**Servo electric linear actuator for motion platforms and test rigs**

**Who needs it and why**
- Builders of motion platforms and test rigs want to replace hydraulic cylinders with electric push rods.
- The actuator swings between a fork on the base and a pin under the platform.

**Volume and cost**
- 300 a year.
- Works cost: 1,500 euros with motor, without servo drive.

**Performance**
- Stroke 250 mm.
- Payload 290 kg along the rod, at any attitude. The only load across the rod is the actuator's own weight.
- Rated thrust 4,330 N, push and pull; peaks of 7,000 N.
- Speed 150 mm/s.
- Thrust drive: 2,500 km of travel under the steady payload.

**Size and mass**
- Closed length, pin to pin: 610 mm at most.
- Width 160 mm, height 310 mm, without cable plugs.
- Mass 20 kg at most.

**Interfaces**
- Rear: ISO 15552 size 80 fork, 50 mm gap, 16 mm pin.
- Front: two split clamps under the platform for a 16 mm pin, which comes with the actuator. Inner faces 40 mm apart, outer faces 130 mm. They reach 20 mm from the pin's axis towards the rod.
- The platform may stand 10° out of line with the rod.
- Supply: servo drive in a separate cabinet, 220 V three-phase, 850 W rated.

**Safety and service**
- On power loss the load may sink, but no faster than 50 mm/s. The platform is always propped before anyone goes under it.
- Running into either end of travel at full speed does no damage.
- Position is still known after a power cut.
- Moving drive parts are covered against fingers.
- Routine adjustment and greasing are done with the actuator in place.

**Environment**
- Indoors, 5 to 40 °C, workshop dust, no washing down.

The designer's answer:

**Thrust, power and the short closed length**

The payload weighs 290 × 9.81 = 2,845 N, or about 2,870 N with the rod. That is two thirds of the rated 4,330 N; the rest is for friction and acceleration. At 150 mm/s and 85 % efficiency the motor must give 4,330 × 0.15 / 0.85 = 764 W, so I use the whole 850 W class. A sliding screw at perhaps 35 % would need over 1.8 kW, so it has to be a ball screw.

A motor in line with the screw is the simplest layout. But the motor is 155 mm long and its shaft 55 mm, and they would replace a belt space of only 38 mm. The pin distance would grow from 581 to about 753 mm, against a limit of 610. So I fold the drive: the motor lies above the barrel and a toothed belt behind both turns the screw. The rear pivot stays on the screw's axis, so thrust doesn't bend the housing upward or downward.

The motor gives 5.4 N·m at 1,500 rpm on a 130 mm flange. On a 10 mm lead, driven 1:1, it would push 5.4 × 2π × 0.85 / 0.01 = 2,880 N, which only just holds the payload. Pulleys of 32 and 48 teeth give 1.5:1, 4,330 N and 167 mm/s. A 3,000 rpm motor of the same power would need 3:1. With the same small pulley, the large one would have 96 teeth and measure 152 mm, too wide between two side walls in 160 mm. I cap the motor at 10 N·m, which gives 8,010 N. All pieces in the thrust path are sized for that.

The belt is 430 mm long and sets the axes 114.3 mm apart. A 400 mm belt would give 99 mm, and the motor would cut into the barrel. A 500 mm belt would raise the top to about 312 mm, over the limit. Belt pull at the torque limit is 10 / 0.0255 = 390 N.

**Screw, fixed bearing and rod**

2,500 km on a 10 mm lead is 250 million turns, which under 2,870 N needs a dynamic rating of 18.1 kN. A rolled 25 × 10 screw with a 19 kN nut gives (19,000 / 2,870)³ = 290 million turns, or 2,900 km. A ground screw would cost more for accuracy nobody asks for.

Two 7302 bearings, back to back, take thrust both ways. They sit in a turned block that passes through the motor plate and centres the barrel. Four M8 screws clamp flange, plate and barrel together. They are countersunk because the screw pulley turns only 1.5 mm behind the flange. The pulley sits on a locking assembly good for 22 N·m, against 15 N·m at the torque limit.

The rod swallows the screw as it retracts, so it is a tube, 40 mm outside and 30 mm inside. Its weakest section is the undercut behind the piston thread, 33.6 over 30 mm: 8,010 / 180 mm² = 45 MPa.

The ball in the rod's eye lets the rod turn 15° either way before it binds, so the piston must hold it. Two acetal keys run in grooves of the barrel. At 15 N·m each carries 15 / 0.065 = 230 N, or 3.4 MPa on its 32 × 2.1 mm flank. A third groove lets air past. An extruded barrel brings these grooves and the screw channels with it, and at 300 a year that beats milling them from bar.

Lying flat, the front pin carries less than half the weight, at most 80 N. With the rod out, that acts 419 mm from the rear guide band, and the bush is 95 mm from the band. So the bush carries 353 N, or 0.52 MPa.

Rubber buffers at both ends ride with the rod, with 5 mm spare travel before each. They are 20 mm thick because of the crash at full speed. The motor, with a rotor of about 14 kg·cm², then holds 17.8 J, screw and pulley 1.6 J and the payload 4.1 J, 23.5 J in all. The buffer gives 5.9 mm, in which the payload's weight can add 17 J. I take the rubber at 30 MPa when it is hit; squeezed this far, it peaks at 2.3 times its mean force, 2.3 × 40.5 / 0.0059 = 15,800 N. The cap's four M8 screws take 4 kN each of that. Less the weight, 12,900 N slow the moving masses, and four fifths of it is the share of motor and screw pulley. With 90 % for the screw, the locking assembly sees 12,900 × 0.8 × 0.01 / (2π × 0.9) = 18 N·m, and it holds 22. A 10 mm buffer would give only 3.7 mm, and the torque would reach 28 N·m.

**A housing from plates**

A cast belt housing would need tooling and still have all its seats machined. At this volume and cost I prefer flat pieces: a motor plate, two tapered cheeks and a short rear plate, all 12 mm 6061, milled and anodised. Finished, they weigh about 1.45 kg; in steel they would weigh 4.2 kg and bring the actuator to 20.2 kg, over the 20 kg allowed.

The rear plate is the one that bends most. Pulled at 8,010 N, each half carries 4,005 N over 35.75 mm, from lug screw to cheek screw. With the screw and dowel holes taken off, the section modulus is 1,200 mm³, so the stress is about 120 MPa, roughly half of yield. At the rated 4,330 N it is 65 MPa, but it reverses and the holes raise it locally. Fatigue has to be worked out before release, and the plate made thicker if it fails. The six M5 screws into the cheeks carry 1,335 N each.

The lug is milled from one block and fits the 50 mm fork with 0.2 mm a side. Two PTFE-lined bushes carry 8,010 / (16 × 40) = 12.5 MPa.

To tension the belt, the motor slides 2 mm each way. Its four screws go into one laser-cut steel yoke behind the plate, and two jack screws lift yoke and motor together. A folded guard is screwed to the yoke and moves with it. Its lower edge stays above the rear plate, so it comes off backward with the actuator in place. A folded tray closes the room round the screw pulley.

The other pieces suit short runs too: turned cap, bush, block and rings, pulleys sawn from toothed bar, buffers cut from sheet.

**Front pin**

I buy an M16 rod end rated at 23 kN, with 15° of tilt. At 15° its head reaches 7.5 cos 15° + 20 sin 15° = 12.4 mm from the centre, and the clamps begin at 20 mm. Towards the rod, their inner corners reach 20 cos 10° + 20 sin 10° = 23 mm at 10°, and the jam nut begins at 27 mm. A jam nut locks the eye at whatever angle the platform needs. The pin is bonded in the ball, and the split clamps close round it.

**Wiring and stopping**

Power and encoder sockets are both on the motor, so no cable moves with the rod. The encoder counts turns on a battery while the power is off. The drive keeps the stroke limits and checks the count at each start by creeping onto the rear buffer at low torque. The payload at rest puts 2,870 / 1,300 = 2.2 MPa on this buffer and, with the rubber at about 20 MPa under a slow load, squeezes it by about 2 mm. So the drive compares the count with a reading stored under the same payload.

The drive also cuts its torque as soon as the rod is held back, which it sees when the motor gives 3 N·m more than the move needs, or 2,400 N at the rod. For this the payload is entered in the drive. The cut also trips the drive and so brings in the brake resistors described below; without them a payload standing on the rod would drop freely from the front stop. Left on, the motor's 15 N·m at the screw would come on top of the crash's 18 N·m, and the locking assembly would slip.

A motor with a holding brake is longer and dearer, and the brief allows sinking. So a contactor in the cabinet joins the motor phases through resistors whenever power fails or the drive trips.

**Assembly and service**

Bearings go into the block, and the piston onto the nut. The block goes through the plate from behind, the screw into its bearings, and the barrel over the piston. Cap, eye, lock nut and screw pulley follow. The cheeks go on before the motor, which covers their upper screws. Then come yoke, motor, belt, tray, rear plate, lug and guard. With the rod in, the nut's grease hole faces a plug in the barrel.

**Check against the brief**

- Stroke: met, 250 mm.
- Payload: met on paper, at two thirds of rated thrust.
- Rated thrust: 4,330 N by calculation, with nothing in hand; to be tested, because it rests on 85 % efficiency. If it falls short, the pulleys must change; 1.6:1 still gives 156 mm/s.
- Peak: met on paper, 8,010 N.
- Speed: met, 167 mm/s.
- Travel life: met for the screw, 2,900 km under steady payload. There is no allowance for shock, and a longer nut would need a longer barrel. The fixed bearings outlast the screw: with the belt pull, the loaded one sees about 1.9 kN on a rating of about 13 kN, which gives about 320 million turns. Wear of belt, bush, bands and keys is to be tested.
- Closed length: met, 581 mm.
- Width: met, 140 mm. Height: met, 277 mm, or 279 with the motor at the top of its slide.
- Mass: estimated at 17.4 kg, to be weighed; a tenth more still passes.
- Rear fork, front clamps and 10° out of line: met.
- Supply: met, 220 V and 850 W.
- Sinking: estimated at 25 mm/s; to be tested. Nothing holds the load still, so propping is essential.
- End stops: not shown yet. The sum puts 18 N·m on a locking assembly good for 22, but the rubber is stiffer at 5 °C. The crash also pulls the belt with about 450 N, which slackens one run at the set 200 N a run. Both have to be worked out, and buffers, locking assembly or belt tension changed to suit. The 18 N·m rests on estimates of the rubber's stiffness and the rotor's inertia, and on the drive cutting its torque in time; full-speed runs are to be tested. The buffers see under 7 MPa at peak thrust. If the drive fails to cut its torque, a crash may slip the locking assembly, which the next count check finds if the count is then out by more than 2 mm.
- Position after a power cut: met while the battery lasts. There are no limit switches as a second check.
- Finger protection: guard and tray leave narrow slits; to be tested with a test finger.
- Service in place: met for greasing and belt tension. Changing the belt means taking off the rear plate, and so freeing the actuator from its fork.
- Environment: wiper, seals and a filtered breather are fitted; dust is to be tested. For 5 to 40 °C, the motor's rating at 40 °C has to be confirmed with its maker.
- Cost: not costed, so the 1,500 euros stay open until parts and assembly are priced at 300 a year. Rolled screw, plate housing, extruded barrel, toothed bar and a motor without brake all serve it.

design.py (build123d, millimetres) builds the pieces and their assembly, and ends with product, the parts list, where each made piece names the folder of its shop programs. Its other words: bodies: what moves as one, the first standing still; joins: how the copies of a body hold; joints: a tree, each at 0 in the pose drawn; stops: copies that meet at the end of a range; couples: gears, screws, belts and cables; cables: drawn only; order: each copy with the way it comes from, and how far; show: about six seconds of the product at work; stands: false if it is held, hung or bolted down; mounted: what a wall, door or bench holds; part_of: the larger machine; in_place: wound, tied or threaded where it sits; carries: the load of its use; yearly: how many are made in a year; spec: the ratings, loads, sizes and flows of such a product; turn: leaves its place by turning; drives: what moves each axis; tools: tool points with their payload; unit: two parts of one bought reducer or screw. Part 1 of 2:

FILE: design.py
"""Parallel servo electric cylinder: size 63 barrel, 250 mm stroke, 130 mm servo motor, toothed belt and ball screw.

The rod runs along +x, and x = 0 is the front face of the motor plate. Pieces on the two axes are built
with z along the rod, x across it and y upward.
"""

import math

from build123d import *


# ---- Axes and travel
SCREW_Z = 45
BELT_PITCH, BELT_TEETH, MOTOR_TEETH, SCREW_TEETH = 5, 86, 32, 48  # HTD 5M, 430 long
RATIO = SCREW_TEETH / MOTOR_TEETH
MOTOR_PITCH_R, SCREW_PITCH_R = (teeth * BELT_PITCH / (2 * math.pi) for teeth in (MOTOR_TEETH, SCREW_TEETH))
BELT_RUN = (BELT_TEETH - (MOTOR_TEETH + SCREW_TEETH) / 2) * BELT_PITCH / 2
CENTRES = round((BELT_RUN + math.sqrt(BELT_RUN**2 - 2 * (SCREW_PITCH_R - MOTOR_PITCH_R) ** 2)) / 2, 1)
MOTOR_Z = SCREW_Z + CENTRES
STROKE, SPARE, LEAD = 250, 5, 10
MOTOR_TORQUE, TORQUE_LIMIT, MOTOR_RPM, EFFICIENCY = 5.4, 10, 1500, 0.85  # N m; the drive caps the motor's peak of 14
THRUST, PEAK_THRUST = (round(torque * RATIO * 2 * math.pi * EFFICIENCY / LEAD * 1000, -1) for torque in (MOTOR_TORQUE, TORQUE_LIMIT))
SPEED = round(MOTOR_RPM / RATIO * LEAD / 60)
PAYLOAD = 290  # kg; with the rod's own weight it takes two thirds of the rated thrust

# ---- Fasteners and edges
EDGE, KEY_EDGE = 0.5, 0.3  # broken edges and lead-ins
PITCH = {3: 0.5, 4: 0.7, 5: 0.8, 6: 1, 8: 1.25, 16: 2}
CORE = {3: 2.5, 4: 3.3, 5: 4.2, 6: 5, 8: 6.8, 16: 14}
CLEAR = {3: 3.4, 4: 4.5, 5: 5.5, 6: 6.6, 8: 9}
HEAD = {2.5: (4.5, 2), 3: (5.5, 2.5), 4: (7, 3), 5: (8.5, 4), 6: (10, 5), 8: (13, 6)}  # ISO 4762: head, key
SUNK_HEAD, LOW_HEAD = 17.92, (4, 4)  # ISO 10642 M8: across; DIN 7984 M6: height, key
FINE, RELIEF, UNDERCUT, THREAD_LEAD_IN = 1.5, 3, 2.4, 1.2  # pitch, run-out groove and chamfer of the large threads
DOWEL_D, DOWEL_L, DOWEL_HOLE, DOWEL_TIGHT, DOWEL_FREE = 4, 10, 6, 3.98, 4.2  # tight in one piece, free in the other
LIP_SQUEEZE, SEAL_PRESS = 0.12, 0.25  # share of a seal's section, and its oversize in the seat

# ---- Servo motor, bought: 130 flange, pilot 110, bolt circle 145, shaft 22 x 55
MOTOR_W, MOTOR_FLANGE_T, MOTOR_FRAME_L, MOTOR_L = 130, 15, 109, 119
MOTOR_PILOT, MOTOR_PILOT_L, MOTOR_PCD = 110, 4, 145
MOTOR_BOLTS = MOTOR_PCD / math.sqrt(2)
MOTOR_NOTCH, NOTCH_BEVEL = 43, 6
MOTOR_GROOVES, MOTOR_GROOVE_W, MOTOR_GROOVE_DEEP, MOTOR_GROOVE_Z = (22, 27.5, 33), 3.8, 2.5, (18, 108)  # top and underside lack the outermost pair
TIE_AT, TIE_POCKET, TIE_L = (-56, 36.5), 4, 16
MOTOR_SHAFT_D, MOTOR_SHAFT_L, MOTOR_SHOULDER = 22, 55, 12
STATOR_D, STATOR_BORE, STATOR_Z, STATOR_L, SLOTS, POLES = 112, 66, 30, 52, 12, 8
TOOTH_W, BACK_IRON_D, END_TURNS, AIR_GAP, ROTOR_CORE_D = 9, 100, 9, 0.7, 58
FRONT_BEARING, FRONT_BEARING_Z = (25, 52, 15), 3  # 6205
REAR_BEARING, REAR_BEARING_Z = (17, 40, 12), 103  # 6203
COIL_BOARD_Z, PCB_T, COIL_POSTS, COIL_POST_Y = STATOR_Z + STATOR_L + END_TURNS, 1.6, (-7, 0, 7), 44
BOX_W, BOX_Z, BOX_TOP = 38, 87, 93
SOCKET_FLANGE_T, SOCKET_D, SOCKET_H, SOCKET_SCREWS, SOCKET_PITCH = 6.5, 31.75, 25, 29.4, 25.4 / 18  # MS3102 shell 20, 1 1/4-18
SOCKET_PINS, PIN_TAIL, EARTH_Z = 7, 7, BOX_Z - 7
RATING_PLATE, RATING_PLATE_Z = (40, 30, 0.4), 31
COVER_W, COVER_NOTCH, COVER_FOOT, COVER_L, COVER_DOME, COVER_SCREWS = 90, 29, 6, 33, 3, 72
COVER_FINS, FIN_PITCH, FIN_GAP, FIN_DEEP = 9, 6.2, 3.6, 4
ENCODER_PAD, ENCODER_PAD_TOP, ENCODER_SOCKET_Z, ENCODER_SOCKET_D, ENCODER_SOCKET_H = 26, 51, 137, 19, 24
ENCODER_D, ENCODER_H, ENCODER_DISC_D, ENCODER_SHAFT_D = 56, 15, 42, 9

# ---- Belt housing
PLATE_W, PLATE_H, PLATE_T, PLATE_CORNER = 140, 234, 12, 1
TENSION, PILOT_DEEP, PULLEY_WAY = 2, 4.5, 76  # the motor slides this far each way
YOKE_T, YOKE_W, YOKE_LOW, YOKE_TOP, YOKE_R = 8, 115, -76, 65, 3  # heights from the motor's axis
YOKE_GAP, YOKE_ARCH, YOKE_ARCH_R = 88, 32, 10
KEEPER_D, KEEPER_L, KEEPER_THREAD, KEEPER_HEAD = 8, 10, 11, (13, 5.5)  # shoulder screw ISO 7379, M6
KEEPER_Y, KEEPER_SLOT, JACK_L = 36, KEEPER_D + 0.4, 12
CHEEK_T, CHEEK_DEEP, CHEEK_TIP, CHEEK_KNEE, CHEEK_R = 12, 38, 12, 88, 2
CHEEK_Y = (PLATE_W - CHEEK_T) / 2
REAR_SCREWS = tuple(SCREW_Z + k * 26 for k in (-1, 0, 1))
CHEEK_SCREWS = (*REAR_SCREWS, 117, 167, 217)
CHEEK_SEAT_D, CHEEK_SEAT_DEEP, CHEEK_THREAD = 9.5, 5.2, 10.5
CHEEK_DOWELS, REAR_DOWEL = (94, 192), 32
REAR_X = -PLATE_T - CHEEK_DEEP
REAR_H, REAR_T = 70, 12
LUG_BASE_W, LUG_BASE_T, LUG_BASE_R, LUG_SCREWS, LUG_DOWELS = 75, 10, 5, (56.5, 52), 30
LUG_W, LUG_R, LUG_REACH, LUG_ROOT, PIN_D = 49.6, 16, 36, 2, 16  # ISO 15552 MP4, size 80
PIVOT_BUSH_D, PIVOT_BUSH_L = 18, 20  # wrapped bush ISO 3547 in an H7 seat
GUARD_T, GUARD_R, GUARD_W, GUARD_DEEP, GUARD_GAP = 1.5, 1.5, 82, 38, 0.5
TRAY_W, TRAY_LOW, TRAY_TOP, TRAY_CORNER, TRAY_FOOT, TRAY_THREAD = 88, 1, SCREW_Z + REAR_H / 2, 9, 50, 9
GUARD_LOW, GUARD_TOP = TRAY_TOP + TENSION + GUARD_GAP, 191  # it comes off backward over the rear plate
GUARD_FEET, FOOT_L, FOOT_SPAN, FOOT_SCREW_Y = (94, 176), 16, 114, 51.5

# ---- Barrel and front cap: ISO 15552 size 63, M8 on a 56.5 square
BARREL_W, BARREL_L, BARREL_R = 75, 410, 7.5
BARREL_GROOVE, BARREL_GROOVE_DEEP, BARREL_EDGE_R = (16, 20.5, 22.5, 26), 4.5, 1
BORE, BARREL_SCREWS = 63, 56.5
BARREL_CLEAR, BARREL_CLEAR_L, BARREL_THREAD = 8.2, 11, 18  # the threads begin beyond the thin wall of the seats
KEYWAY_W, KEYWAY_TO = 8.2, 34  # two grooves guide the keys, a third lets air past the piston
SEAT_D, SEAT_L, REAR_SEAT_L, SEAT_LEAD_IN = 69, 10, 4.2, 1.5  # the front seat takes the cap's spigot, the rear one an O-ring
REAR_ORING_CORD = 3.5
SPIGOT_D, BOSS_D = SEAT_D - 0.05, BORE - 1
ORING_BORE, ORING_CORD, ORING_ROOT, ORING_GROOVE, ORING_Z = 65, 2, 65.8, 2.7, 4
CAP_T, CAP_R = 14, 2
CAP_BOSS_L, CAP_SPIGOT_L, CAP_SEAT_D, CAP_SEAT_DEEP = 10, 9.5, 14, 8.5
ROD_D, ROD_BORE, ROD_PLAY = 40, 30, 0.1
BUSH_D, BUSH_L, BUSH_PRESS = 50, 18, 0.08  # flush with the cap's boss
BUSH_BORE = ROD_D + BUSH_PRESS / 2  # pressing closes it to the rod's size
WIPER_D, WIPER_L = 50, 4  # the barrel is vented, so the wiper alone seals the rod
PORT_D, PORT_PITCH, PORT_L, PORT_RING, BREATHER_X = 10, 1, 6, (14, 10.2, 1), 392

# ---- Fixed bearing: two 7302 back to back
JOURNAL_D, BEARING_D, BEARING_W, BEARING_SHOULDER = 15, 42, 13, 35
RETAINER_THREAD, RETAINER_L, RETAINER_NOSE, SPANNER_PCD, SPANNER_D, SPANNER_DEEP = 45, 10, 2, 37.5, 3, 5
BLOCK_W, BLOCK_T, BLOCK_D, BLOCK_WALL, BLOCK_HOLE = 80, 7, BORE - 0.04, 4, 27  # the barrel screws clamp flange, plate and barrel face to face
BLOCK_X, BLOCK_R = -PLATE_T - BLOCK_T, (BLOCK_W - BARREL_SCREWS) / 2
BEARING_X = BLOCK_X + RETAINER_L
SHOULDER_X = BEARING_X + 2 * BEARING_W
BLOCK_FACE = SHOULDER_X + BLOCK_WALL
SPACER_D, SPACER_L, SEAL_D, SEAL_W = 22, 11, 32, 7
LOCK_X = BEARING_X - SPACER_L  # the lock nut clamps the inner rings through the hardened spacer alone
LOCK_NUT_D, LOCK_NUT_FACE, LOCK_NUT_T, SHIM_T = 25, 21, 5, 1
TAB_WASHER_D, TAB_TEETH, TAB_W, TAB_TO = 28, 11, 4, 6.2  # MB2; its inner tab reaches this near the axis

# ---- Belt drive
BELT_W, BELT_X, BELT_BACK, BELT_LAND, BELT_TOOTH_R = 25, -34, 1.17, 0.57, 1.5
BELT_LEAN = math.asin((SCREW_PITCH_R - MOTOR_PITCH_R) / CENTRES)
MOTOR_PULLEY_R, SCREW_PULLEY_R = (round(r - BELT_LAND, 2) for r in (MOTOR_PITCH_R, SCREW_PITCH_R))
PULLEY_W, GROOVE_R, GROOVE_DEEP, TIP_R = 27, 1.6, 2.2, 0.5
HUB_D, SET_SCREW_Z, SET_SCREW_L = 31, -8, 8  # the set screws lie below the roots of the teeth
FLANGE_D, FLANGE_T, FLANGE_BORE, FLANGE_PCD, FLANGE_THREAD = 56, 1.5, HUB_D + 0.2, 38, 5.5
HUB_REAR, HUB_FRONT = -PULLEY_W / 2 - FLANGE_T, -BELT_X - MOTOR_SHOULDER
MOTOR_KEY, MOTOR_KEY_X = (6, 32, 3.5, 2.8), -37  # DIN 6885: side, length, depth in shaft and in hub
DRIVE_D, DRIVE_X, LOCK_RECESS_D, PULLEY_WEB = 12, LOCK_X - SHIM_T - LOCK_NUT_T - 1, 36, 4  # the screw's drive end and its shoulder
CLAMP_D, CLAMP_L, CLAMP_X = 22, 13, DRIVE_X - PULLEY_WEB  # the locking assembly bears 22 N m; it sees 15 at the torque limit and about 18 in a crash
SCREW_END_X = CLAMP_X - CLAMP_L

# ---- Ball screw 25 x 10 with a DIN 69051 nut of four circuits, piston and rod
# Rated life under the full payload: 290 million turns or 2900 km; the fixed bearing outlasts it.
SCREW_D, THREAD_END_X, TIP_D, TIP_L, BALL_R = 25, 376, 12, 18, 1.6
NUT_D, NUT_L, NUT_FLANGE_D, NUT_FLANGE_T, NUT_FLATS, NUT_PCD = 40, 61, 62, 10, 48, 51
NUT_ANGLES, NUT_GREASE = (45, 90, 135, 225, 270, 315), 67.5  # the nut is turned until its grease hole faces the plug
# Both buffers are 90 Shore A, ride with the rod, and bear the peak thrust at under 7 MPa; the rear one can give 16 before the nut's screws touch.
REAR_BUFFER_D, REAR_BUFFER_BORE, REAR_BUFFER_T, BUFFER_NOTCH = 60, 30, 20, HEAD[6][0] + 0.4
FRONT_BUFFER_D, FRONT_BUFFER_T = 56, 20  # it has room to bulge in the bore
NUT_X = BLOCK_FACE + REAR_BUFFER_T + SPARE
PISTON_X = NUT_X + NUT_FLANGE_T
PISTON_L = BARREL_L - CAP_BOSS_L - FRONT_BUFFER_T - SPARE - STROKE - PISTON_X
PISTON_D, PISTON_THREAD, PISTON_SEAT, PISTON_PILOT = 62.2, 12, NUT_L - NUT_FLANGE_T + 1, 4
BAND_D, BAND_ROOT, BAND_W, BAND_GROOVE, BAND_SLIT, BANDS = 62.9, 60, 8, 8.2, 2, (4, 57)
GUIDE_W, GUIDE_L, GUIDE_FLOOR, GUIDE_TOP, GUIDE_PRESS = 8, 40, 27.5, 33.7, 0.08  # two keys in greased grooves: 1.1 MPa under the payload
GUIDE_Z = (sum(BANDS) + BAND_GROOVE) / 2
AIR_HOLE_D, AIR_GROOVE_D, AIR_GROOVE_W = 2.5, 42, 4
AIR_HOLE_Z = PISTON_SEAT - AIR_GROOVE_W / 2
BUMPER_D, BUMPER_T, TIP_BUSH_L, VENT_R = 27, 4, 10, 2.5
TIP_BUSH_D = ROD_BORE - 1.2  # it clears a drawn bore that is 0.5 off centre, and only catches the screw's tip under a knock
ROD_X, ROD_END_X = PISTON_X + PISTON_SEAT, 442
ROD_L, ROD_THREAD, ROD_THREAD_L = ROD_END_X - ROD_X, 36, PISTON_L - PISTON_PILOT - PISTON_SEAT
PLUG_THREAD, PLUG_THREAD_L, PLUG_HEAD, PLUG_FLATS, PLUG_FLAT_L, PLUG_SOCKET = 33, 16, 6, 36, 5, 20

# ---- Rod end M16 and cross pin
EYE_X, EYE_D, EYE_W, EYE_BALL, EYE_BALL_W = 483, 40, 15, 28.6, 21
EYE_TURN, PIN_LEAN = 17, 6
EYE_TILT, STUD_D, EYE_STUD, EYE_NECK = 15, 16, 66, 26
CROSS_PIN_L, PIN_PLAY = 138, 0.05

# ---- Half sections of the turned pieces: (diameter, z) or (diameter, z, chamfer), from the rear end to the front end
BLOCK_OUTSIDE = [(BLOCK_D, -PLATE_T), (BLOCK_D, BLOCK_FACE, 1)]
BLOCK_INSIDE = [(RETAINER_THREAD, BLOCK_X, 0.3), (RETAINER_THREAD, BEARING_X + 1), (BEARING_D, BEARING_X + 1, EDGE), (BEARING_D, SHOULDER_X), (BEARING_SHOULDER, SHOULDER_X),
                (BEARING_SHOULDER, SHOULDER_X + 1), (BLOCK_HOLE, SHOULDER_X + 1), (BLOCK_HOLE, BLOCK_FACE)]
RETAINER_OUTSIDE = [(RETAINER_THREAD, -RETAINER_L, 1), (RETAINER_THREAD, -RETAINER_NOSE, 1), (BEARING_D - 0.5, -RETAINER_NOSE), (BEARING_D - 0.5, 0, 0.3)]
RETAINER_INSIDE = [(SEAL_D, -RETAINER_L, EDGE), (SEAL_D, -RETAINER_L + SEAL_W + 0.5), (SEAL_D - 4, -RETAINER_L + SEAL_W + 0.5), (SEAL_D - 4, -1), (BEARING_SHOULDER, -1), (BEARING_SHOULDER, 0)]
SPACER_OUTSIDE = [(SPACER_D, 0, EDGE), (SPACER_D, SPACER_L - 2), (SPACER_D - 1.2, SPACER_L)]
SPACER_INSIDE = [(JOURNAL_D, 0, EDGE), (JOURNAL_D, SPACER_L, EDGE)]
SCREW_PULLEY_OUTSIDE = [(2 * SCREW_PULLEY_R, -PULLEY_W / 2, EDGE), (2 * SCREW_PULLEY_R, PULLEY_W / 2, EDGE)]
SCREW_PULLEY_INSIDE = [(CLAMP_D, -PULLEY_W / 2, EDGE), (CLAMP_D, CLAMP_X - BELT_X), (DRIVE_D, CLAMP_X - BELT_X), (DRIVE_D, DRIVE_X - BELT_X, KEY_EDGE),
                       (LOCK_RECESS_D, DRIVE_X - BELT_X), (LOCK_RECESS_D, PULLEY_W / 2, EDGE)]
MOTOR_PULLEY_OUTSIDE = [(HUB_D, HUB_REAR, KEY_EDGE), (HUB_D, -PULLEY_W / 2), (2 * MOTOR_PULLEY_R, -PULLEY_W / 2), (2 * MOTOR_PULLEY_R, PULLEY_W / 2), (HUB_D, PULLEY_W / 2), (HUB_D, HUB_FRONT, EDGE)]
MOTOR_PULLEY_INSIDE = [(MOTOR_SHAFT_D, HUB_REAR, EDGE), (MOTOR_SHAFT_D, HUB_FRONT, EDGE)]
PISTON_OUTSIDE = [(PISTON_D, 0, EDGE), (PISTON_D, PISTON_L, EDGE)]
PISTON_INSIDE = [(NUT_D, 0, EDGE), (NUT_D, PISTON_SEAT), (ROD_THREAD, PISTON_SEAT), (ROD_THREAD, PISTON_L - PISTON_PILOT, 0.3), (ROD_D, PISTON_L - PISTON_PILOT), (ROD_D, PISTON_L, EDGE)]
ROD_OUTSIDE = [(ROD_THREAD, 0, THREAD_LEAD_IN), (ROD_THREAD, ROD_THREAD_L), (ROD_D - ROD_PLAY, ROD_THREAD_L, 0.3), (ROD_D - ROD_PLAY, ROD_L - 2), (ROD_D - 1.5, ROD_L)]
ROD_INSIDE = [(ROD_BORE, 0, 1), (ROD_BORE, ROD_L - PLUG_SOCKET), (PLUG_THREAD, ROD_L - PLUG_SOCKET), (PLUG_THREAD, ROD_L, 0.3)]
PLUG_OUTSIDE = [(PLUG_THREAD, -PLUG_THREAD_L, THREAD_LEAD_IN), (PLUG_THREAD, 0), (ROD_D - 1, 0, 0.3), (ROD_D - 1, PLUG_HEAD, EDGE)]
PLUG_INSIDE = [(STUD_D, -PLUG_THREAD_L, 0.3), (STUD_D, PLUG_HEAD, 0.3)]
BUSH_END = BUSH_L - CAP_BOSS_L
CAP_OUTSIDE = [(BOSS_D, -CAP_BOSS_L, KEY_EDGE), (BOSS_D, -CAP_SPIGOT_L), (SPIGOT_D, -CAP_SPIGOT_L, EDGE), (SPIGOT_D, 0)]
CAP_INSIDE = [(BUSH_D, -CAP_BOSS_L, EDGE), (BUSH_D, BUSH_END), (ROD_D + 1, BUSH_END), (ROD_D + 1, CAP_T - WIPER_L), (WIPER_D, CAP_T - WIPER_L), (WIPER_D, CAP_T, EDGE)]
BUSH_OUTSIDE = [(BUSH_D + BUSH_PRESS, 0, EDGE), (BUSH_D + BUSH_PRESS, BUSH_L, EDGE)]
BUSH_INSIDE = [(BUSH_BORE, 0, EDGE), (BUSH_BORE, BUSH_L, EDGE)]
TIP_BUSH_OUTSIDE = [(TIP_BUSH_D, 0, 1), (TIP_BUSH_D, TIP_BUSH_L, 1)]
TIP_BUSH_INSIDE = [(TIP_D, 0, EDGE), (TIP_D, TIP_BUSH_L, EDGE)]
CROSS_PIN_OUTSIDE = [(PIN_D - PIN_PLAY, -CROSS_PIN_L / 2, EDGE), (PIN_D - PIN_PLAY, CROSS_PIN_L / 2, EDGE)]
REAR_SEAT, FRONT_SEAT = ([(SEAT_D + 1, end), (SEAT_D, end + way * SEAT_LEAD_IN), (SEAT_D, end + way * deep), (BORE + 2 * EDGE, end + way * deep), (BORE - 2 * EDGE, end + way * (deep + 2 * EDGE))]
                         for end, way, deep in ((0, 1, REAR_SEAT_L), (BARREL_L, -1, SEAT_L)))

ON_FLOOR = (Align.CENTER, Align.CENTER, Align.MIN)
SUBTRACT = Mode.SUBTRACT


# ---------------------------------------------------------------- shared features

def chamfered(corners):
    """A closed half section as (radius, z) points, with its chamfers cut."""
    plain = [Vector(c[0] / 2, c[1]) for c in corners]
    points = []
    for k, corner in enumerate(corners):
        sides = (plain[k - 1], plain[(k + 1) % len(plain)])
        points += [plain[k] + (side - plain[k]).normalized() * corner[2] for side in sides] if len(corner) > 2 else [plain[k]]
    return [(p.X, p.Y) for p in points]


def half_section(outside, inside=None):
    """The face that is revolved about z; without an inside it reaches the axis."""
    inside = inside or [(0, outside[0][1]), (0, outside[-1][1])]
    return Face(Wire.make_polygon([(r, 0, z) for r, z in chamfered(outside + inside[::-1])]))


def disc(d, z0, z1, mode=Mode.ADD):
    with Locations((0, 0, z0)):
        Cylinder(d / 2, z1 - z0, align=ON_FLOOR, mode=mode)


def ring(d, bore, z0, z1, mode=Mode.ADD):
    revolve(half_section([(d, z0), (d, z1)], [(bore, z0), (bore, z1)]), Axis.Z, mode=mode)


def drilled(d, depth):
    """A hole down from each of the current places."""
    Cylinder(d / 2, depth, align=(Align.CENTER, Align.CENTER, Align.MAX), mode=SUBTRACT)


def core_depth(size, thread):
    return thread + 2 * PITCH[size]


def tapped(size, thread):
    drilled(size, thread)
    drilled(CORE[size], core_depth(size, thread))


def dowel_hole(d):
    drilled(d, DOWEL_HOLE)


def facing(point, way, across=None):
    """A place whose z points the given way."""
    return Location(Plane(point, x_dir=across, z_dir=way))


def four(across, up=None, centre=0):
    """The corners of a bolt pattern."""
    return [(i * across / 2, centre + j * (up or across) / 2) for i, j in ((1, 1), (-1, 1), (-1, -1), (1, -1))]


def on_circle(d, angles):
    return [(d / 2 * math.cos(math.radians(a)), d / 2 * math.sin(math.radians(a))) for a in angles]


def quarter_turns(points):
    return [p for x_x, x_y in ((1, 0), (0, 1), (-1, 0), (0, -1)) for p in [(x * x_x - y * x_y, x * x_y + y * x_x) for x, y in points]]


def from_top(points, z):
    return Locations(*[(x, y, z) for x, y in points])


def from_below(points, z):
    return Locations(*[facing((x, y, z), (0, 0, -1)) for x, y in points])


def end_edges(part):
    """The rims of the two faces at the ends of z."""
    faces = part.faces().sort_by(Axis.Z)
    return faces[0].outer_wire().edges() + faces[-1].outer_wire().edges()


def shaft_keyway(key, d, z):
    side, length, deep, _ = key
    extrude(Plane((0, d / 2 - deep, z), x_dir=(0, 0, 1), z_dir=(0, 1, 0)) * key_outline(length, side), amount=side, mode=SUBTRACT)


def key_outline(length, width):
    with BuildSketch() as outline:
        SlotOverall(length, width)
    return outline.sketch


def hub_keyway(key, d):
    side, _, _, deep = key
    Box(d / 2 + deep, side, 2 * MOTOR_SHAFT_L, align=(Align.MIN, Align.CENTER, Align.CENTER), mode=SUBTRACT)


PLATE_SCREWS = [(side * CHEEK_Y, z) for side in (-1, 1) for z in CHEEK_SCREWS]
PLATE_DOWELS = [(side * CHEEK_Y, z) for side in (-1, 1) for z in CHEEK_DOWELS]
GUARD_SCREWS = [(side * FOOT_SCREW_Y, z) for z in GUARD_FEET for side in (-1, 1)]
TRAY_SCREWS = [(side * FOOT_SCREW_Y, TRAY_FOOT) for side in (-1, 1)]
YOKE_KEEPERS = [(side * KEEPER_Y, MOTOR_BOLTS / 2) for side in (-1, 1)]
YOKE_FEET = [(y, z - MOTOR_Z) for y, z in GUARD_SCREWS]
PLATE_KEEPERS = [(y, MOTOR_Z + z) for y, z in YOKE_KEEPERS]
REAR_PLATE_SCREWS = [(side * CHEEK_Y, z - SCREW_Z) for side in (-1, 1) for z in REAR_SCREWS]
REAR_PLATE_DOWELS = [(side * CHEEK_Y, REAR_DOWEL - SCREW_Z) for side in (-1, 1)]
LUG_PINS = [(side * LUG_DOWELS, 0) for side in (-1, 1)]
FLANGE_SCREWS = on_circle(FLANGE_PCD, (60, 180, 300))
SET_SCREWS = [(1, 0), (0, -1)]  # on the key, and on the shaft
NUT_SCREWS = on_circle(NUT_PCD, [angle - NUT_GREASE for angle in NUT_ANGLES])
SPANNER_HOLES = on_circle(SPANNER_PCD, (0, 90, 180, 270))
VENTS = on_circle(ROD_BORE, (0, 90, 180, 270))
CHEEK_OUTLINE = [(0, 0), (0, PLATE_H), (-CHEEK_TIP, PLATE_H), (-CHEEK_DEEP, CHEEK_KNEE), (-CHEEK_DEEP, 0)]
GREASE_X = NUT_X + NUT_FLANGE_T / 2


# ---------------------------------------------------------------- belt housing

def make_motor_plate():
    with BuildPart() as plate:
        with BuildSketch():
            with Locations((0, PLATE_H / 2)):
                RectangleRounded(PLATE_W, PLATE_H, PLATE_CORNER)
        extrude(amount=-PLATE_T)
        chamfer(end_edges(plate), EDGE)
        with Locations((0, SCREW_Z, 0)):  # pilot of the bearing block
            drilled(BORE, PLATE_T)
        chamfer(plate.edges(Select.LAST).filter_by(GeomType.CIRCLE).sort_by(Axis.Z)[0], EDGE)
        with BuildSketch():  # the motor's pilot slides in this seat
            with Locations((0, MOTOR_Z)):
                SlotCenterToCenter(2 * TENSION, MOTOR_PILOT, rotation=90)
        extrude(amount=-PILOT_DEEP, mode=SUBTRACT)
        chamfer(plate.edges(Select.LAST).group_by(Axis.Z)[-1], EDGE)
        with BuildSketch():
            with Locations((0, MOTOR_Z)):
                SlotCenterToCenter(2 * TENSION, PULLEY_WAY, rotation=90)
        extrude(amount=-PLATE_T, mode=SUBTRACT)
        with BuildSketch():
            with Locations(*four(MOTOR_BOLTS, centre=MOTOR_Z)):
                SlotCenterToCenter(2 * TENSION, CLEAR[8], rotation=90)
        extrude(amount=-PLATE_T, mode=SUBTRACT)
        with from_top(four(BARREL_SCREWS, centre=SCREW_Z), 0):
            drilled(CLEAR[8], PLATE_T)
        with from_top(PLATE_KEEPERS, 0):
            drilled(6, PLATE_T)
        with from_top(PLATE_SCREWS, 0):
            drilled(CLEAR[5], PLATE_T)
            drilled(CHEEK_SEAT_D, CHEEK_SEAT_DEEP)
        with from_below(PLATE_DOWELS, -PLATE_T):
            dowel_hole(DOWEL_TIGHT)
        with from_below(TRAY_SCREWS, -PLATE_T):
            tapped(4, TRAY_THREAD)
    return plate.part


def yoke_outline():
    with BuildSketch() as outline:
        with Locations((0, YOKE_LOW)):
            Rectangle(YOKE_W, YOKE_TOP - YOKE_LOW, align=(Align.CENTER, Align.MIN))
            Rectangle(YOKE_GAP, YOKE_ARCH - YOKE_LOW, align=(Align.CENTER, Align.MIN), mode=SUBTRACT)
        arch = outline.vertices().group_by(Axis.Y)[1]
        fillet(outline.vertices() - arch, YOKE_R)
        fillet(outline.vertices().filter_by(lambda v: abs(v.Y - YOKE_ARCH) < 0.1), YOKE_ARCH_R)
        with Locations(*YOKE_KEEPERS):
            SlotCenterToCenter(2 * TENSION, KEEPER_SLOT, rotation=90, mode=SUBTRACT)
    return outline.sketch


def make_motor_yoke():
    """The nut of all four motor screws. It slides behind the plate on two keeper screws, and jack screws that bear on these lift it, and the motor with it, to tension the belt."""
    with BuildPart() as yoke:
        extrude(yoke_outline(), amount=-YOKE_T)
        with from_top(four(MOTOR_BOLTS), 0):
            drilled(8, YOKE_T)
        with from_top(YOKE_FEET, 0):
            drilled(4, YOKE_T)
        with Locations(*[facing((x, YOKE_TOP, -YOKE_T / 2), (0, 1, 0)) for x, _ in YOKE_KEEPERS]):
            drilled(4, YOKE_TOP - MOTOR_BOLTS / 2)
    return yoke.part


def make_cheek():
    """Lies in its own plane: x forward, with 0 at the motor plate, y upward."""
    with BuildPart() as cheek:
        with BuildSketch() as side:
            Polygon(*CHEEK_OUTLINE, align=None)
            fillet(side.vertices().filter_by(lambda v: v.X < 0), CHEEK_R)
        extrude(amount=CHEEK_T / 2, both=True)
        chamfer(end_edges(cheek), EDGE)
        for x, way, screws, dowels in ((0, 1, CHEEK_SCREWS, CHEEK_DOWELS), (-CHEEK_DEEP, -1, REAR_SCREWS, [REAR_DOWEL])):
            with Locations(*[facing((x, y, 0), (way, 0, 0)) for y in screws]):
                tapped(5, CHEEK_THREAD)
            with Locations(*[facing((x, y, 0), (way, 0, 0)) for y in dowels]):
                dowel_hole(DOWEL_FREE)
    return cheek.part


def make_rear_plate():
    with BuildPart() as plate:
        with BuildSketch():
            RectangleRounded(PLATE_W, REAR_H, CHEEK_R)
        extrude(amount=-REAR_T)
        chamfer(end_edges(plate), EDGE)
        with from_top(REAR_PLATE_SCREWS, 0):
            drilled(CLEAR[5], REAR_T)
        with from_top(four(*LUG_SCREWS), 0):
            drilled(8, REAR_T)
        with from_top(REAR_PLATE_DOWELS, 0):
            dowel_hole(DOWEL_TIGHT)
        with from_below(LUG_PINS, -REAR_T):
            dowel_hole(DOWEL_TIGHT)
    return plate.part


def make_pivot_lug():
    """Stands on its mounting face; it goes into the 50 mm gap of an ISO 15552 size 80 fork, on its 16 mm pin."""
    with BuildPart() as lug:
        with BuildSketch():
            RectangleRounded(LUG_BASE_W, REAR_H, LUG_BASE_R)
        extrude(amount=LUG_BASE_T)
        with BuildSketch(Plane.YZ):
            Rectangle(2 * LUG_R, LUG_REACH, align=(Align.CENTER, Align.MIN))
            with Locations((0, LUG_REACH)):
                Circle(LUG_R)
        extrude(amount=LUG_W / 2, both=True)
        shoulder = lug.faces().filter_by(Plane.XY).sort_by(Axis.Z)[-1]
        fillet(shoulder.inner_wires()[0].edges(), LUG_ROOT)
        with Locations(facing((LUG_W / 2, 0, LUG_REACH), (1, 0, 0))):
            drilled(PIVOT_BUSH_D, LUG_W)
        chamfer(lug.edges(Select.LAST).filter_by(GeomType.CIRCLE), EDGE)
        with from_below(four(*LUG_SCREWS), 0):
            drilled(CLEAR[8], LUG_BASE_T)
        with from_below(LUG_PINS, 0):
            dowel_hole(DOWEL_FREE)
    return lug.part


def bent_strip(points):
    """The section of sheet whose middle line runs through the points, with a bend at each inner one."""
    with BuildSketch() as section:
        with BuildLine() as middle:
            FilletPolyline(*points, radius=GUARD_R + GUARD_T / 2)
        trace(middle.wire(), line_width=GUARD_T)
    return section.sketch


def feet(width, heights):
    """Tabs that are bent outward from both walls and lie on z = 0, each with its screw hole."""
    side, half = (width - GUARD_T) / 2, GUARD_T / 2
    for way in (-1, 1):
        foot = bent_strip([(way * side, -2 * (GUARD_R + GUARD_T)), (way * side, -half), (way * FOOT_SPAN / 2, -half)])
        for y in heights:
            extrude(Plane.XZ.offset(-y) * foot, amount=FOOT_L / 2, both=True)
            with from_top([(way * FOOT_SCREW_Y, y)], 0):
                drilled(CLEAR[4], GUARD_T)


def make_belt_guard():
    """Covers the motor pulley and both runs of the belt; its feet lie on the yoke, and its back is at -z."""
    side, back, bend = (GUARD_W - GUARD_T) / 2, GUARD_T / 2 - GUARD_DEEP, GUARD_R + GUARD_T
    with BuildPart() as guard:
        channel = bent_strip([(-side, -bend), (-side, back), (side, back), (side, -bend)])
        extrude(Plane.XZ.offset(-GUARD_LOW) * channel, amount=GUARD_TOP - bend - GUARD_LOW, dir=(0, 1, 0))
        lid = bent_strip([(GUARD_TOP - 2 * bend, back), (GUARD_TOP - GUARD_T / 2, back), (GUARD_TOP - GUARD_T / 2, -bend)])
        extrude(Plane.YZ * lid, amount=GUARD_W / 2 - bend - GUARD_GAP, both=True)
        feet(GUARD_W, GUARD_FEET)
    return guard.part


def make_belt_tray():
    """Closes the room of the screw pulley between motor plate and rear plate, and stays on when the guard comes off."""
    side, floor, bend = (TRAY_W - GUARD_T) / 2, TRAY_LOW + GUARD_T / 2, GUARD_R + GUARD_T
    with BuildPart() as tray:
        wall = [(side - TRAY_CORNER, floor), (side, floor + TRAY_CORNER), (side, TRAY_TOP)]
        trough = bent_strip([(-x, y) for x, y in wall[::-1]] + wall)
        extrude(Plane.XY.offset(-bend) * trough, amount=CHEEK_DEEP - GUARD_GAP - bend, dir=(0, 0, -1))
        feet(TRAY_W, [TRAY_FOOT])
    return tray.part


# ---------------------------------------------------------------- barrel and its ends

def barrel_section(bore=BORE):
    top, low = BARREL_W / 2, BARREL_W / 2 - BARREL_GROOVE_DEEP
    groove = list(zip(BARREL_GROOVE, (top, low, low, top)))
    side = [(top, top), *groove[::-1], *[(-x, y) for x, y in groove]]
    with BuildSketch() as section:
        Polygon(*quarter_turns(side), align=None)
        corners = section.vertices().filter_by(lambda v: min(abs(v.X), abs(v.Y)) > top - 1)
        fillet(section.vertices() - corners, BARREL_EDGE_R)
        fillet(section.vertices().filter_by(lambda v: min(abs(v.X), abs(v.Y)) > top - 1), BARREL_R)
        Circle(bore / 2, mode=SUBTRACT)
        with PolarLocations(KEYWAY_TO / 2, 3, start_angle=90, angular_range=270):
            RectangleRounded(KEYWAY_TO, KEYWAY_W, 0.4, mode=SUBTRACT)
        with Locations(*four(BARREL_SCREWS)):
            Circle(CORE[8] / 2, mode=SUBTRACT)
    return section.sketch


def make_barrel():
    with BuildPart() as barrel:
        extrude(barrel_section(), amount=BARREL_L)
        for seat in (REAR_SEAT, FRONT_SEAT):
            revolve(half_section(seat), Axis.Z, mode=SUBTRACT)
        for ends in (from_below(four(BARREL_SCREWS), 0), from_top(four(BARREL_SCREWS), BARREL_L)):
            with ends:
                drilled(BARREL_CLEAR, BARREL_CLEAR_L)
                drilled(8, BARREL_CLEAR_L + BARREL_THREAD)
        with Locations(*[facing((BARREL_W / 2, 0, z), (1, 0, 0)) for z in (GREASE_X, BREATHER_X)]):
            drilled(PORT_D, BARREL_W / 4)
    return barrel.part


def make_front_cap():
    with BuildPart() as cap:
        with BuildSketch():
            RectangleRounded(BARREL_W, BARREL_W, CAP_R)
        extrude(amount=CAP_T)
        chamfer(cap.edges().group_by(Axis.Z)[-1], EDGE)
        revolve(half_section(CAP_OUTSIDE), Axis.Z)
        revolve(bore_section(CAP_INSIDE), Axis.Z, mode=SUBTRACT)
        ring(SEAT_D, ORING_ROOT, -ORING_Z - ORING_GROOVE, -ORING_Z, SUBTRACT)
        with from_top(four(BARREL_SCREWS), CAP_T):
            drilled(CLEAR[8], CAP_T)
            drilled(CAP_SEAT_D, CAP_SEAT_DEEP)
    return cap.part


def bore_section(inside):
    """The room of a stepped bore, with the chamfers at its mouths."""
    first, last = inside[0], inside[-1]
    return half_section([(first[0] + 4, first[1] - 1), (first[0] + 4, first[1]), *inside, (last[0] + 4, last[1]), (last[0] + 4, last[1] + 1)])


def make_rod_bush():
    with BuildPart() as bush:
        revolve(half_section(BUSH_OUTSIDE, BUSH_INSIDE), Axis.Z)
    return bush.part


def make_bearing_block():
    """Goes through the motor plate from behind, and centres the barrel."""
    with BuildPart() as block:
        with BuildSketch(Plane.XY.offset(BLOCK_X)):
            RectangleRounded(BLOCK_W, BLOCK_W, BLOCK_R)
        extrude(amount=BLOCK_T)
        chamfer(block.edges().group_by(Axis.Z)[0], EDGE)
        revolve(half_section(BLOCK_OUTSIDE), Axis.Z)
        revolve(bore_section(BLOCK_INSIDE), Axis.Z, mode=SUBTRACT)
        disc(RETAINER_THREAD + 0.5, BEARING_X + 1 - RELIEF, BEARING_X + 1, SUBTRACT)
        with from_below(four(BARREL_SCREWS), BLOCK_X):
            CounterSinkHole(CLEAR[8] / 2, SUNK_HEAD / 2, BLOCK_T, 90)
    return block.part


def make_bearing_retainer():
    with BuildPart() as retainer:
        revolve(half_section(RETAINER_OUTSIDE, RETAINER_INSIDE), Axis.Z)
        with from_below(SPANNER_HOLES, -RETAINER_L):
            drilled(SPANNER_D, SPANNER_DEEP)
    return retainer.part


def make_spacer():
    with BuildPart() as spacer:
        revolve(half_section(SPACER_OUTSIDE, SPACER_INSIDE), Axis.Z)
    return spacer.part


def make_washer(d, bore, thick):
    with BuildPart() as washer:
        with BuildSketch():
            Circle(d / 2)
            Circle(bore / 2, mode=SUBTRACT)
        extrude(amount=thick)
    return washer.part


def rear_buffer_outline():
    with BuildSketch() as outline:
        Circle(REAR_BUFFER_D / 2)
        Rectangle(NUT_FLATS, REAR_BUFFER_D, mode=Mode.INTERSECT)
        Circle(REAR_BUFFER_BORE / 2, mode=SUBTRACT)
        for angle in NUT_ANGLES:
            SlotCenterPoint(*on_circle(NUT_PCD + BUFFER_NOTCH, [angle]), *on_circle(NUT_PCD, [angle]), BUFFER_NOTCH, mode=SUBTRACT)
    return outline.sketch


def make_rear_buffer():
    """Covers the flange of the ball nut; its notches go round the screw heads, which locate it."""
    with BuildPart() as buffer:
        extrude(rear_buffer_outline(), amount=REAR_BUFFER_T)
    return buffer.part


def make_front_buffer():
    """Lies on the piston's face, and the rod centres it."""
    return make_washer(FRONT_BUFFER_D, ROD_D, FRONT_BUFFER_T)


def make_tip_bumper():
    return make_washer(BUMPER_D, TIP_D, BUMPER_T)


# ---------------------------------------------------------------- belt drive

def pulley_section(radius, teeth):
    """The section of a toothed bar: HTD grooves with rounded tooth tips."""
    root_r, tip_r = radius - GROOVE_DEEP + GROOVE_R, radius - TIP_R
    angle = math.acos((root_r**2 + tip_r**2 - (GROOVE_R + TIP_R) ** 2) / (2 * root_r * tip_r))
    root, outward = Vector(root_r, 0), Vector(math.cos(angle), math.sin(angle))
    flank, crest = root + (outward * tip_r - root).normalized() * GROOVE_R, outward * radius
    with BuildSketch() as groove:
        with BuildLine():
            RadiusArc((root_r - GROOVE_R, 0), flank, GROOVE_R)
            RadiusArc(flank, crest, -TIP_R)
            Polyline(crest, crest + outward, (radius + 1, 0))
            mirror(about=Plane.XZ)
        make_face()
    with BuildSketch() as section:
        Circle(radius)
        with PolarLocations(0, teeth):
            add(groove.sketch, mode=SUBTRACT)
    return section.sketch


def make_screw_pulley():
    """Its web stops on the screw's shoulder, clear of the lock nut; a locking assembly clamps it."""
    with BuildPart() as pulley:
        extrude(pulley_section(SCREW_PULLEY_R, SCREW_TEETH), amount=PULLEY_W, both=True)
        revolve(half_section(SCREW_PULLEY_OUTSIDE, SCREW_PULLEY_INSIDE), Axis.Z, mode=Mode.INTERSECT)
    return pulley.part


def make_motor_pulley():
    with BuildPart() as pulley:
        extrude(pulley_section(MOTOR_PULLEY_R, MOTOR_TEETH), amount=PULLEY_W, both=True)
        revolve(half_section(MOTOR_PULLEY_OUTSIDE, MOTOR_PULLEY_INSIDE), Axis.Z, mode=Mode.INTERSECT)
        hub_keyway(MOTOR_KEY, MOTOR_SHAFT_D)
        for faces in (from_top(FLANGE_SCREWS, PULLEY_W / 2), from_below(FLANGE_SCREWS, -PULLEY_W / 2)):
            with faces:
                tapped(3, FLANGE_THREAD)
        with Locations(*[facing((x * MOTOR_PULLEY_R, y * MOTOR_PULLEY_R, SET_SCREW_Z), (x, y, 0)) for x, y in SET_SCREWS]):
            drilled(5, MOTOR_PULLEY_R)
    return pulley.part


def make_pulley_flange():
    with BuildPart() as flange:
        with BuildSketch():
            Circle(FLANGE_D / 2)
            Circle(FLANGE_BORE / 2, mode=SUBTRACT)
            with Locations(*FLANGE_SCREWS):
                Circle(CLEAR[3] / 2, mode=SUBTRACT)
        extrude(amount=FLANGE_T)
    return flange.part


def belt_side(offset):
    """The right half of the line that lies this far outside the belt's cords, from its lowest point upward."""
    large, small, lean = SCREW_PITCH_R + offset, MOTOR_PITCH_R + offset, math.degrees(BELT_LEAN)
    with BuildLine() as side:
        lower = CenterArc((0, 0), large, -90, 90 + lean)
        run = PolarLine(lower @ 1, CENTRES * math.cos(BELT_LEAN), 90 + lean)
        JernArc(run @ 1, run % 1, small, 90 - lean)
    return side.wire()


def make_belt():
    """Round the screw pulley at the origin and the motor pulley above it."""
    cords, sunk = belt_side(0), BELT_LAND + GROOVE_DEEP - GROOVE_R
    steps = [2 * k / BELT_TEETH for k in range(BELT_TEETH // 2 + 1)]
    teeth = [cords @ u + Vector(0, 0, sunk).cross(cords % u) for u in steps]
    with BuildPart() as belt:
        with BuildSketch():
            for offset, mode in ((BELT_BACK, Mode.ADD), (-BELT_LAND, SUBTRACT)):
                side = belt_side(offset)
                make_face(side.edges() + side.mirror(Plane.YZ).edges(), mode=mode)
            with Locations(*teeth, *[(-p.X, p.Y) for p in teeth[1:-1]]):
                Circle(BELT_TOOTH_R)
        extrude(amount=BELT_W / 2, both=True)
    return belt.part


# ---------------------------------------------------------------- piston and rod

def make_piston():
    with BuildPart() as piston:
        revolve(half_section(PISTON_OUTSIDE, PISTON_INSIDE), Axis.Z)
        disc(AIR_GROOVE_D, PISTON_SEAT - AIR_GROOVE_W, PISTON_SEAT, SUBTRACT)
        for z in BANDS:
            ring(BORE, BAND_ROOT, z, z + BAND_GROOVE, SUBTRACT)
        with from_below(NUT_SCREWS, 0):
            tapped(6, PISTON_THREAD)
        for way in (-1, 1):
            floor = Plane((0, way * GUIDE_FLOOR, GUIDE_Z), x_dir=(0, 0, 1), z_dir=(0, way, 0))
            extrude(floor * key_outline(GUIDE_L - GUIDE_PRESS, GUIDE_W - GUIDE_PRESS), amount=GUIDE_W, mode=SUBTRACT)
        with Locations(facing((-PISTON_D / 2, 0, AIR_HOLE_Z), (-1, 0, 0))):  # the hollow rod breathes into the barrel's third groove
            drilled(AIR_HOLE_D, PISTON_D / 2)
    return piston.part


def make_guide_band():
    with BuildPart() as band:
        ring(BAND_D, BAND_ROOT, 0, BAND_W)
        Box(BAND_D, BAND_SLIT, BAND_W, align=(Align.MIN, Align.CENTER, Align.MIN), mode=SUBTRACT)
    return band.part


def make_guide_key():
    with BuildPart() as key:
        extrude(key_outline(GUIDE_L, GUIDE_W), amount=GUIDE_TOP - GUIDE_FLOOR)
        chamfer(end_edges(key), KEY_EDGE)
    return key.part


def make_rod():
    with BuildPart() as rod:
        revolve(half_section(ROD_OUTSIDE, ROD_INSIDE), Axis.Z)
        ring(ROD_D, ROD_THREAD - UNDERCUT, ROD_THREAD_L - RELIEF, ROD_THREAD_L, SUBTRACT)
        disc(PLUG_THREAD + 0.5, ROD_L - PLUG_SOCKET, ROD_L - PLUG_SOCKET + RELIEF, SUBTRACT)
    return rod.part


def make_rod_plug():
    with BuildPart() as plug:
        revolve(half_section(PLUG_OUTSIDE, PLUG_INSIDE), Axis.Z)
        ring(ROD_D, PLUG_THREAD - UNDERCUT, -RELIEF, 0, SUBTRACT)
        with from_top([(way * (PLUG_FLATS + ROD_D) / 2, 0) for way in (-1, 1)], PLUG_HEAD - PLUG_FLAT_L):
            Box(ROD_D, ROD_D, PLUG_FLAT_L, align=ON_FLOOR, mode=SUBTRACT)
    return plug.part


def make_tip_bush():
    with BuildPart() as bush:
        revolve(half_section(TIP_BUSH_OUTSIDE, TIP_BUSH_INSIDE), Axis.Z)
        with from_top(VENTS, TIP_BUSH_L):
            drilled(2 * VENT_R, TIP_BUSH_L)
    return bush.part


def make_cross_pin():
    with BuildPart() as pin:
        revolve(half_section(CROSS_PIN_OUTSIDE), Axis.Z)
    return pin.part


# ---------------------------------------------------------------- the servo motor, bought whole; z = 0 is its flange face

def notched_square(width, notch):
    half = width / 2
    corner = [(half, notch), (notch + NOTCH_BEVEL, notch), (notch, notch + NOTCH_BEVEL), (notch, half)]
    with BuildSketch() as outline:
        Polygon(*quarter_turns(corner), align=None)
        fillet(outline.vertices().filter_by(lambda v: max(abs(v.X), abs(v.Y)) > half - 0.1), 1)
    return outline.sketch


def on_top(height, z):
    """A plane above the motor, looking up; its y points to the flange."""
    return Plane((0, height, z), x_dir=(1, 0, 0), z_dir=(0, 1, 0))


def make_motor_frame():
    with BuildPart() as frame:
        with BuildSketch():
            RectangleRounded(MOTOR_W, MOTOR_W, (MOTOR_W - MOTOR_BOLTS) / 2)
        extrude(amount=MOTOR_FLANGE_T)
        extrude(Plane.XY.offset(MOTOR_FLANGE_T) * notched_square(MOTOR_W, MOTOR_NOTCH), amount=MOTOR_FRAME_L - MOTOR_FLANGE_T)
        chamfer(frame.edges().group_by(Axis.Z)[-1], 0.3)
        revolve(half_section([(MOTOR_PILOT - 0.1, -MOTOR_PILOT_L, EDGE), (MOTOR_PILOT - 0.1, 0)]), Axis.Z)
        with BuildSketch(Plane.XY.offset(MOTOR_GROOVE_Z[0])):
            for angle, grooves in ((0, MOTOR_GROOVES), (90, MOTOR_GROOVES[:-1])):
                with PolarLocations(MOTOR_W / 2, 2, start_angle=angle):
                    with Locations(*[(0, way * y) for way in (-1, 1) for y in grooves]):
                        Rectangle(2 * MOTOR_GROOVE_DEEP, MOTOR_GROOVE_W)
        extrude(amount=MOTOR_GROOVE_Z[1] - MOTOR_GROOVE_Z[0], mode=SUBTRACT)
        with BuildSketch(on_top(MOTOR_W / 2, BOX_Z)):  # connector box
            RectangleRounded(BOX_W, BOX_W, 4)
        extrude(amount=BOX_TOP - MOTOR_W / 2)
        with Locations(on_top(BOX_TOP, BOX_Z).location):
            drilled(SOCKET_D - 2, BOX_TOP - MOTOR_W / 2)
            with Locations(*four(SOCKET_SCREWS)):
                drilled(3, 8)
        with BuildSketch(on_top(MOTOR_W / 2, COIL_BOARD_Z + 3)):  # way of the phase leads
            SlotOverall(24, 12)
        extrude(amount=-(MOTOR_W - BACK_IRON_D) / 2, mode=SUBTRACT)
        with Locations(on_top(MOTOR_W / 2, EARTH_Z).location):
            drilled(4, 7)
        seat_end = FRONT_BEARING_Z + FRONT_BEARING[2]
        revolve(half_section([(40, -MOTOR_PILOT_L), (40, FRONT_BEARING_Z), (FRONT_BEARING[1], FRONT_BEARING_Z), (FRONT_BEARING[1], seat_end),
                              (STATOR_D - 6, seat_end), (STATOR_D - 6, STATOR_Z), (STATOR_D, STATOR_Z), (STATOR_D, MOTOR_FRAME_L)]), Axis.Z, mode=SUBTRACT)
        with from_top(four(MOTOR_BOLTS), MOTOR_FLANGE_T):
            drilled(CLEAR[8], MOTOR_FLANGE_T)
        with from_top(quarter_turns([TIE_AT]), MOTOR_FRAME_L):
            drilled(5, TIE_L - 4)
    return frame.part


def make_motor_end_bell():
    with BuildPart() as bell:
        extrude(Plane.XY.offset(MOTOR_FRAME_L) * notched_square(MOTOR_W, MOTOR_NOTCH), amount=MOTOR_L - MOTOR_FRAME_L)
        chamfer(bell.edges().group_by(Axis.Z)[0], 0.3)
        chamfer(bell.edges().group_by(Axis.Z)[-1], 0.8)
        ring(STATOR_D - 0.04, STATOR_D - 8, MOTOR_FRAME_L - 4, MOTOR_FRAME_L)
        disc(REAR_BEARING[1] + 14, REAR_BEARING_Z, MOTOR_FRAME_L)
        disc(REAR_BEARING[1], REAR_BEARING_Z, REAR_BEARING_Z + REAR_BEARING[2], SUBTRACT)
        disc(REAR_BEARING[0] + 12, REAR_BEARING_Z, MOTOR_L, SUBTRACT)
        with BuildSketch(Plane.XY.offset(MOTOR_L)):  # pockets of the tie screws
            with PolarLocations(0, 4):
                with Locations((TIE_AT[0] - 5, TIE_AT[1] + 5)):
                    RectangleRounded(20, 20, 5)
        extrude(amount=-TIE_POCKET, mode=SUBTRACT)
        with from_top(quarter_turns([TIE_AT]), MOTOR_L):
            drilled(CLEAR[5], MOTOR_L - MOTOR_FRAME_L)
        with from_top(four(COVER_SCREWS), MOTOR_L):
            drilled(5, 7)
    return bell.part

def make_encoder_cover():
    """z = 0 is its foot on the end bell."""
    pad = on_top(ENCODER_PAD_TOP, ENCODER_SOCKET_Z - MOTOR_L)
    with BuildPart() as cover:
        with BuildSketch():
            add(notched_square(COVER_W, COVER_NOTCH))
            with PolarLocations(COVER_SCREWS / math.sqrt(2) - 5, 4, start_angle=45):  # ears
                SlotCenterToCenter(10, 12)
        extrude(amount=COVER_FOOT)
        extrude(notched_square(COVER_W, COVER_NOTCH), amount=COVER_L)
        revolve(half_section([(COVER_W - 5, COVER_L), (COVER_W - 8, COVER_L + 2), (COVER_W - 16, COVER_L + COVER_DOME)]), Axis.Z)
        with BuildSketch(Plane.XY.offset(COVER_FOOT)):
            with PolarLocations(COVER_W / 2, 4):
                with GridLocations(0, FIN_PITCH, 1, COVER_FINS):
                    RectangleRounded(2 * FIN_DEEP, FIN_GAP, 1)
        extrude(amount=COVER_L + COVER_DOME, mode=SUBTRACT)
        with BuildSketch(pad):
            RectangleRounded(ENCODER_PAD + 2, ENCODER_PAD + 2, 2)
        extrude(amount=COVER_W / 2 - FIN_DEEP - 1 - ENCODER_PAD_TOP)
        disc(COVER_W - 2 * FIN_DEEP - 6, 0, COVER_L - 1, SUBTRACT)
        with Locations(pad.location):
            drilled(ENCODER_SOCKET_D - 4, 20)
            with Locations(*four(ENCODER_PAD - 6)):
                drilled(2.5, 6)
        with from_top(four(COVER_SCREWS), COVER_FOOT):
            drilled(CLEAR[5], COVER_FOOT)
    return cover.part


def make_motor_stator():
    with BuildPart() as stator:
        with BuildSketch(Plane.XY.offset(STATOR_Z)):
            Circle(BACK_IRON_D / 2)
            Circle(STATOR_BORE / 2 + 2, mode=SUBTRACT)
            with PolarLocations(BACK_IRON_D / 2 - 8, SLOTS):
                Rectangle(20, TOOTH_W, mode=SUBTRACT)
            with PolarLocations(STATOR_BORE / 2 + 1, SLOTS, start_angle=180 / SLOTS):  # slot mouths
                Rectangle(4, 2)
        slots = extrude(amount=STATOR_L, mode=Mode.PRIVATE)
        ring(STATOR_D, STATOR_BORE, STATOR_Z, STATOR_Z + STATOR_L)
        add(slots, mode=SUBTRACT)
    return stator.part


def make_motor_coil():
    """One of twelve, round the tooth on +x."""
    with BuildPart() as coil:
        with BuildSketch(Plane((STATOR_BORE / 2 + 2.5, 0, STATOR_Z + STATOR_L / 2), x_dir=(0, 0, 1), z_dir=(1, 0, 0))):
            RectangleRounded(STATOR_L + 2 * END_TURNS, 2 * TOOTH_W + 0.6, 7)
            Rectangle(STATOR_L, TOOTH_W, mode=SUBTRACT)
        extrude(amount=(BACK_IRON_D - STATOR_BORE) / 2 - 3.5)
    return coil.part


def make_coil_board():
    with BuildPart() as board:
        ring(BACK_IRON_D, STATOR_BORE + 4, COIL_BOARD_Z, COIL_BOARD_Z + PCB_T)
        with from_top([(x, COIL_POST_Y - 2) for x in COIL_POSTS], COIL_BOARD_Z + PCB_T):
            Box(4, 4, 5, align=ON_FLOOR)
    return board.part


def make_motor_shaft():
    front, rear = FRONT_BEARING_Z + FRONT_BEARING[2], REAR_BEARING_Z + REAR_BEARING[2]
    with BuildPart() as shaft:
        revolve(half_section([(MOTOR_SHAFT_D - 0.02, -MOTOR_SHAFT_L, 1), (MOTOR_SHAFT_D - 0.02, -MOTOR_SHOULDER), (FRONT_BEARING[0], -MOTOR_SHOULDER), (FRONT_BEARING[0], front),
                              (30, front), (30, STATOR_Z + STATOR_L + 5), (22, STATOR_Z + STATOR_L + 5), (22, REAR_BEARING_Z), (REAR_BEARING[0], REAR_BEARING_Z), (REAR_BEARING[0], rear + 6),
                              (ENCODER_SHAFT_D, rear + 6), (ENCODER_SHAFT_D, MOTOR_L + ENCODER_H - 3, EDGE)]), Axis.Z)
        shaft_keyway(MOTOR_KEY, MOTOR_SHAFT_D, MOTOR_KEY_X)
    return shaft.part


def make_motor_rotor():
    with BuildPart() as rotor:
        with BuildSketch(Plane.XY.offset(STATOR_Z)):
            Circle(STATOR_BORE / 2 - AIR_GAP)
            with PolarLocations(STATOR_BORE / 2, POLES):  # gaps between the magnets
                Rectangle(STATOR_BORE - ROTOR_CORE_D, 3, mode=SUBTRACT)
            Circle(15, mode=SUBTRACT)
        extrude(amount=STATOR_L)
    return rotor.part


def make_sealed_bearing(bore, d, width):
    with BuildPart() as bearing:
        ring(d, bore, 0, width)
        for z in (0, width - 0.6):  # the shields lie below the rings
            ring(d - (d - bore) / 4, bore + (d - bore) / 4, z, z + 0.6, SUBTRACT)
    return bearing.part


def make_encoder_body():
    with BuildPart() as body:
        ring(ENCODER_D, ENCODER_DISC_D + 6, 0, ENCODER_H)
        ring(ENCODER_D, 24, 0, 3)
    return body.part


def make_encoder_disc():
    with BuildPart() as code:
        ring(16, ENCODER_SHAFT_D, 2, ENCODER_H - 3)
        ring(ENCODER_DISC_D, 16, ENCODER_H - 5, ENCODER_H - 4)
    return code.part


def make_encoder_board():
    with BuildPart() as board:
        disc(ENCODER_D, 0, PCB_T)
        with Locations((0, -18, -2.5)):  # the sensor looks at the disc's track
            Box(8, 6, 2.5, align=ON_FLOOR)
        with Locations((-12, -8, PCB_T), (10, -10, PCB_T)):
            Box(8, 8, 1.5, align=ON_FLOOR)
        with Locations((0, 10, PCB_T)):  # header of the encoder lead
            Box(14, 8, 6, align=ON_FLOOR)
    return board.part
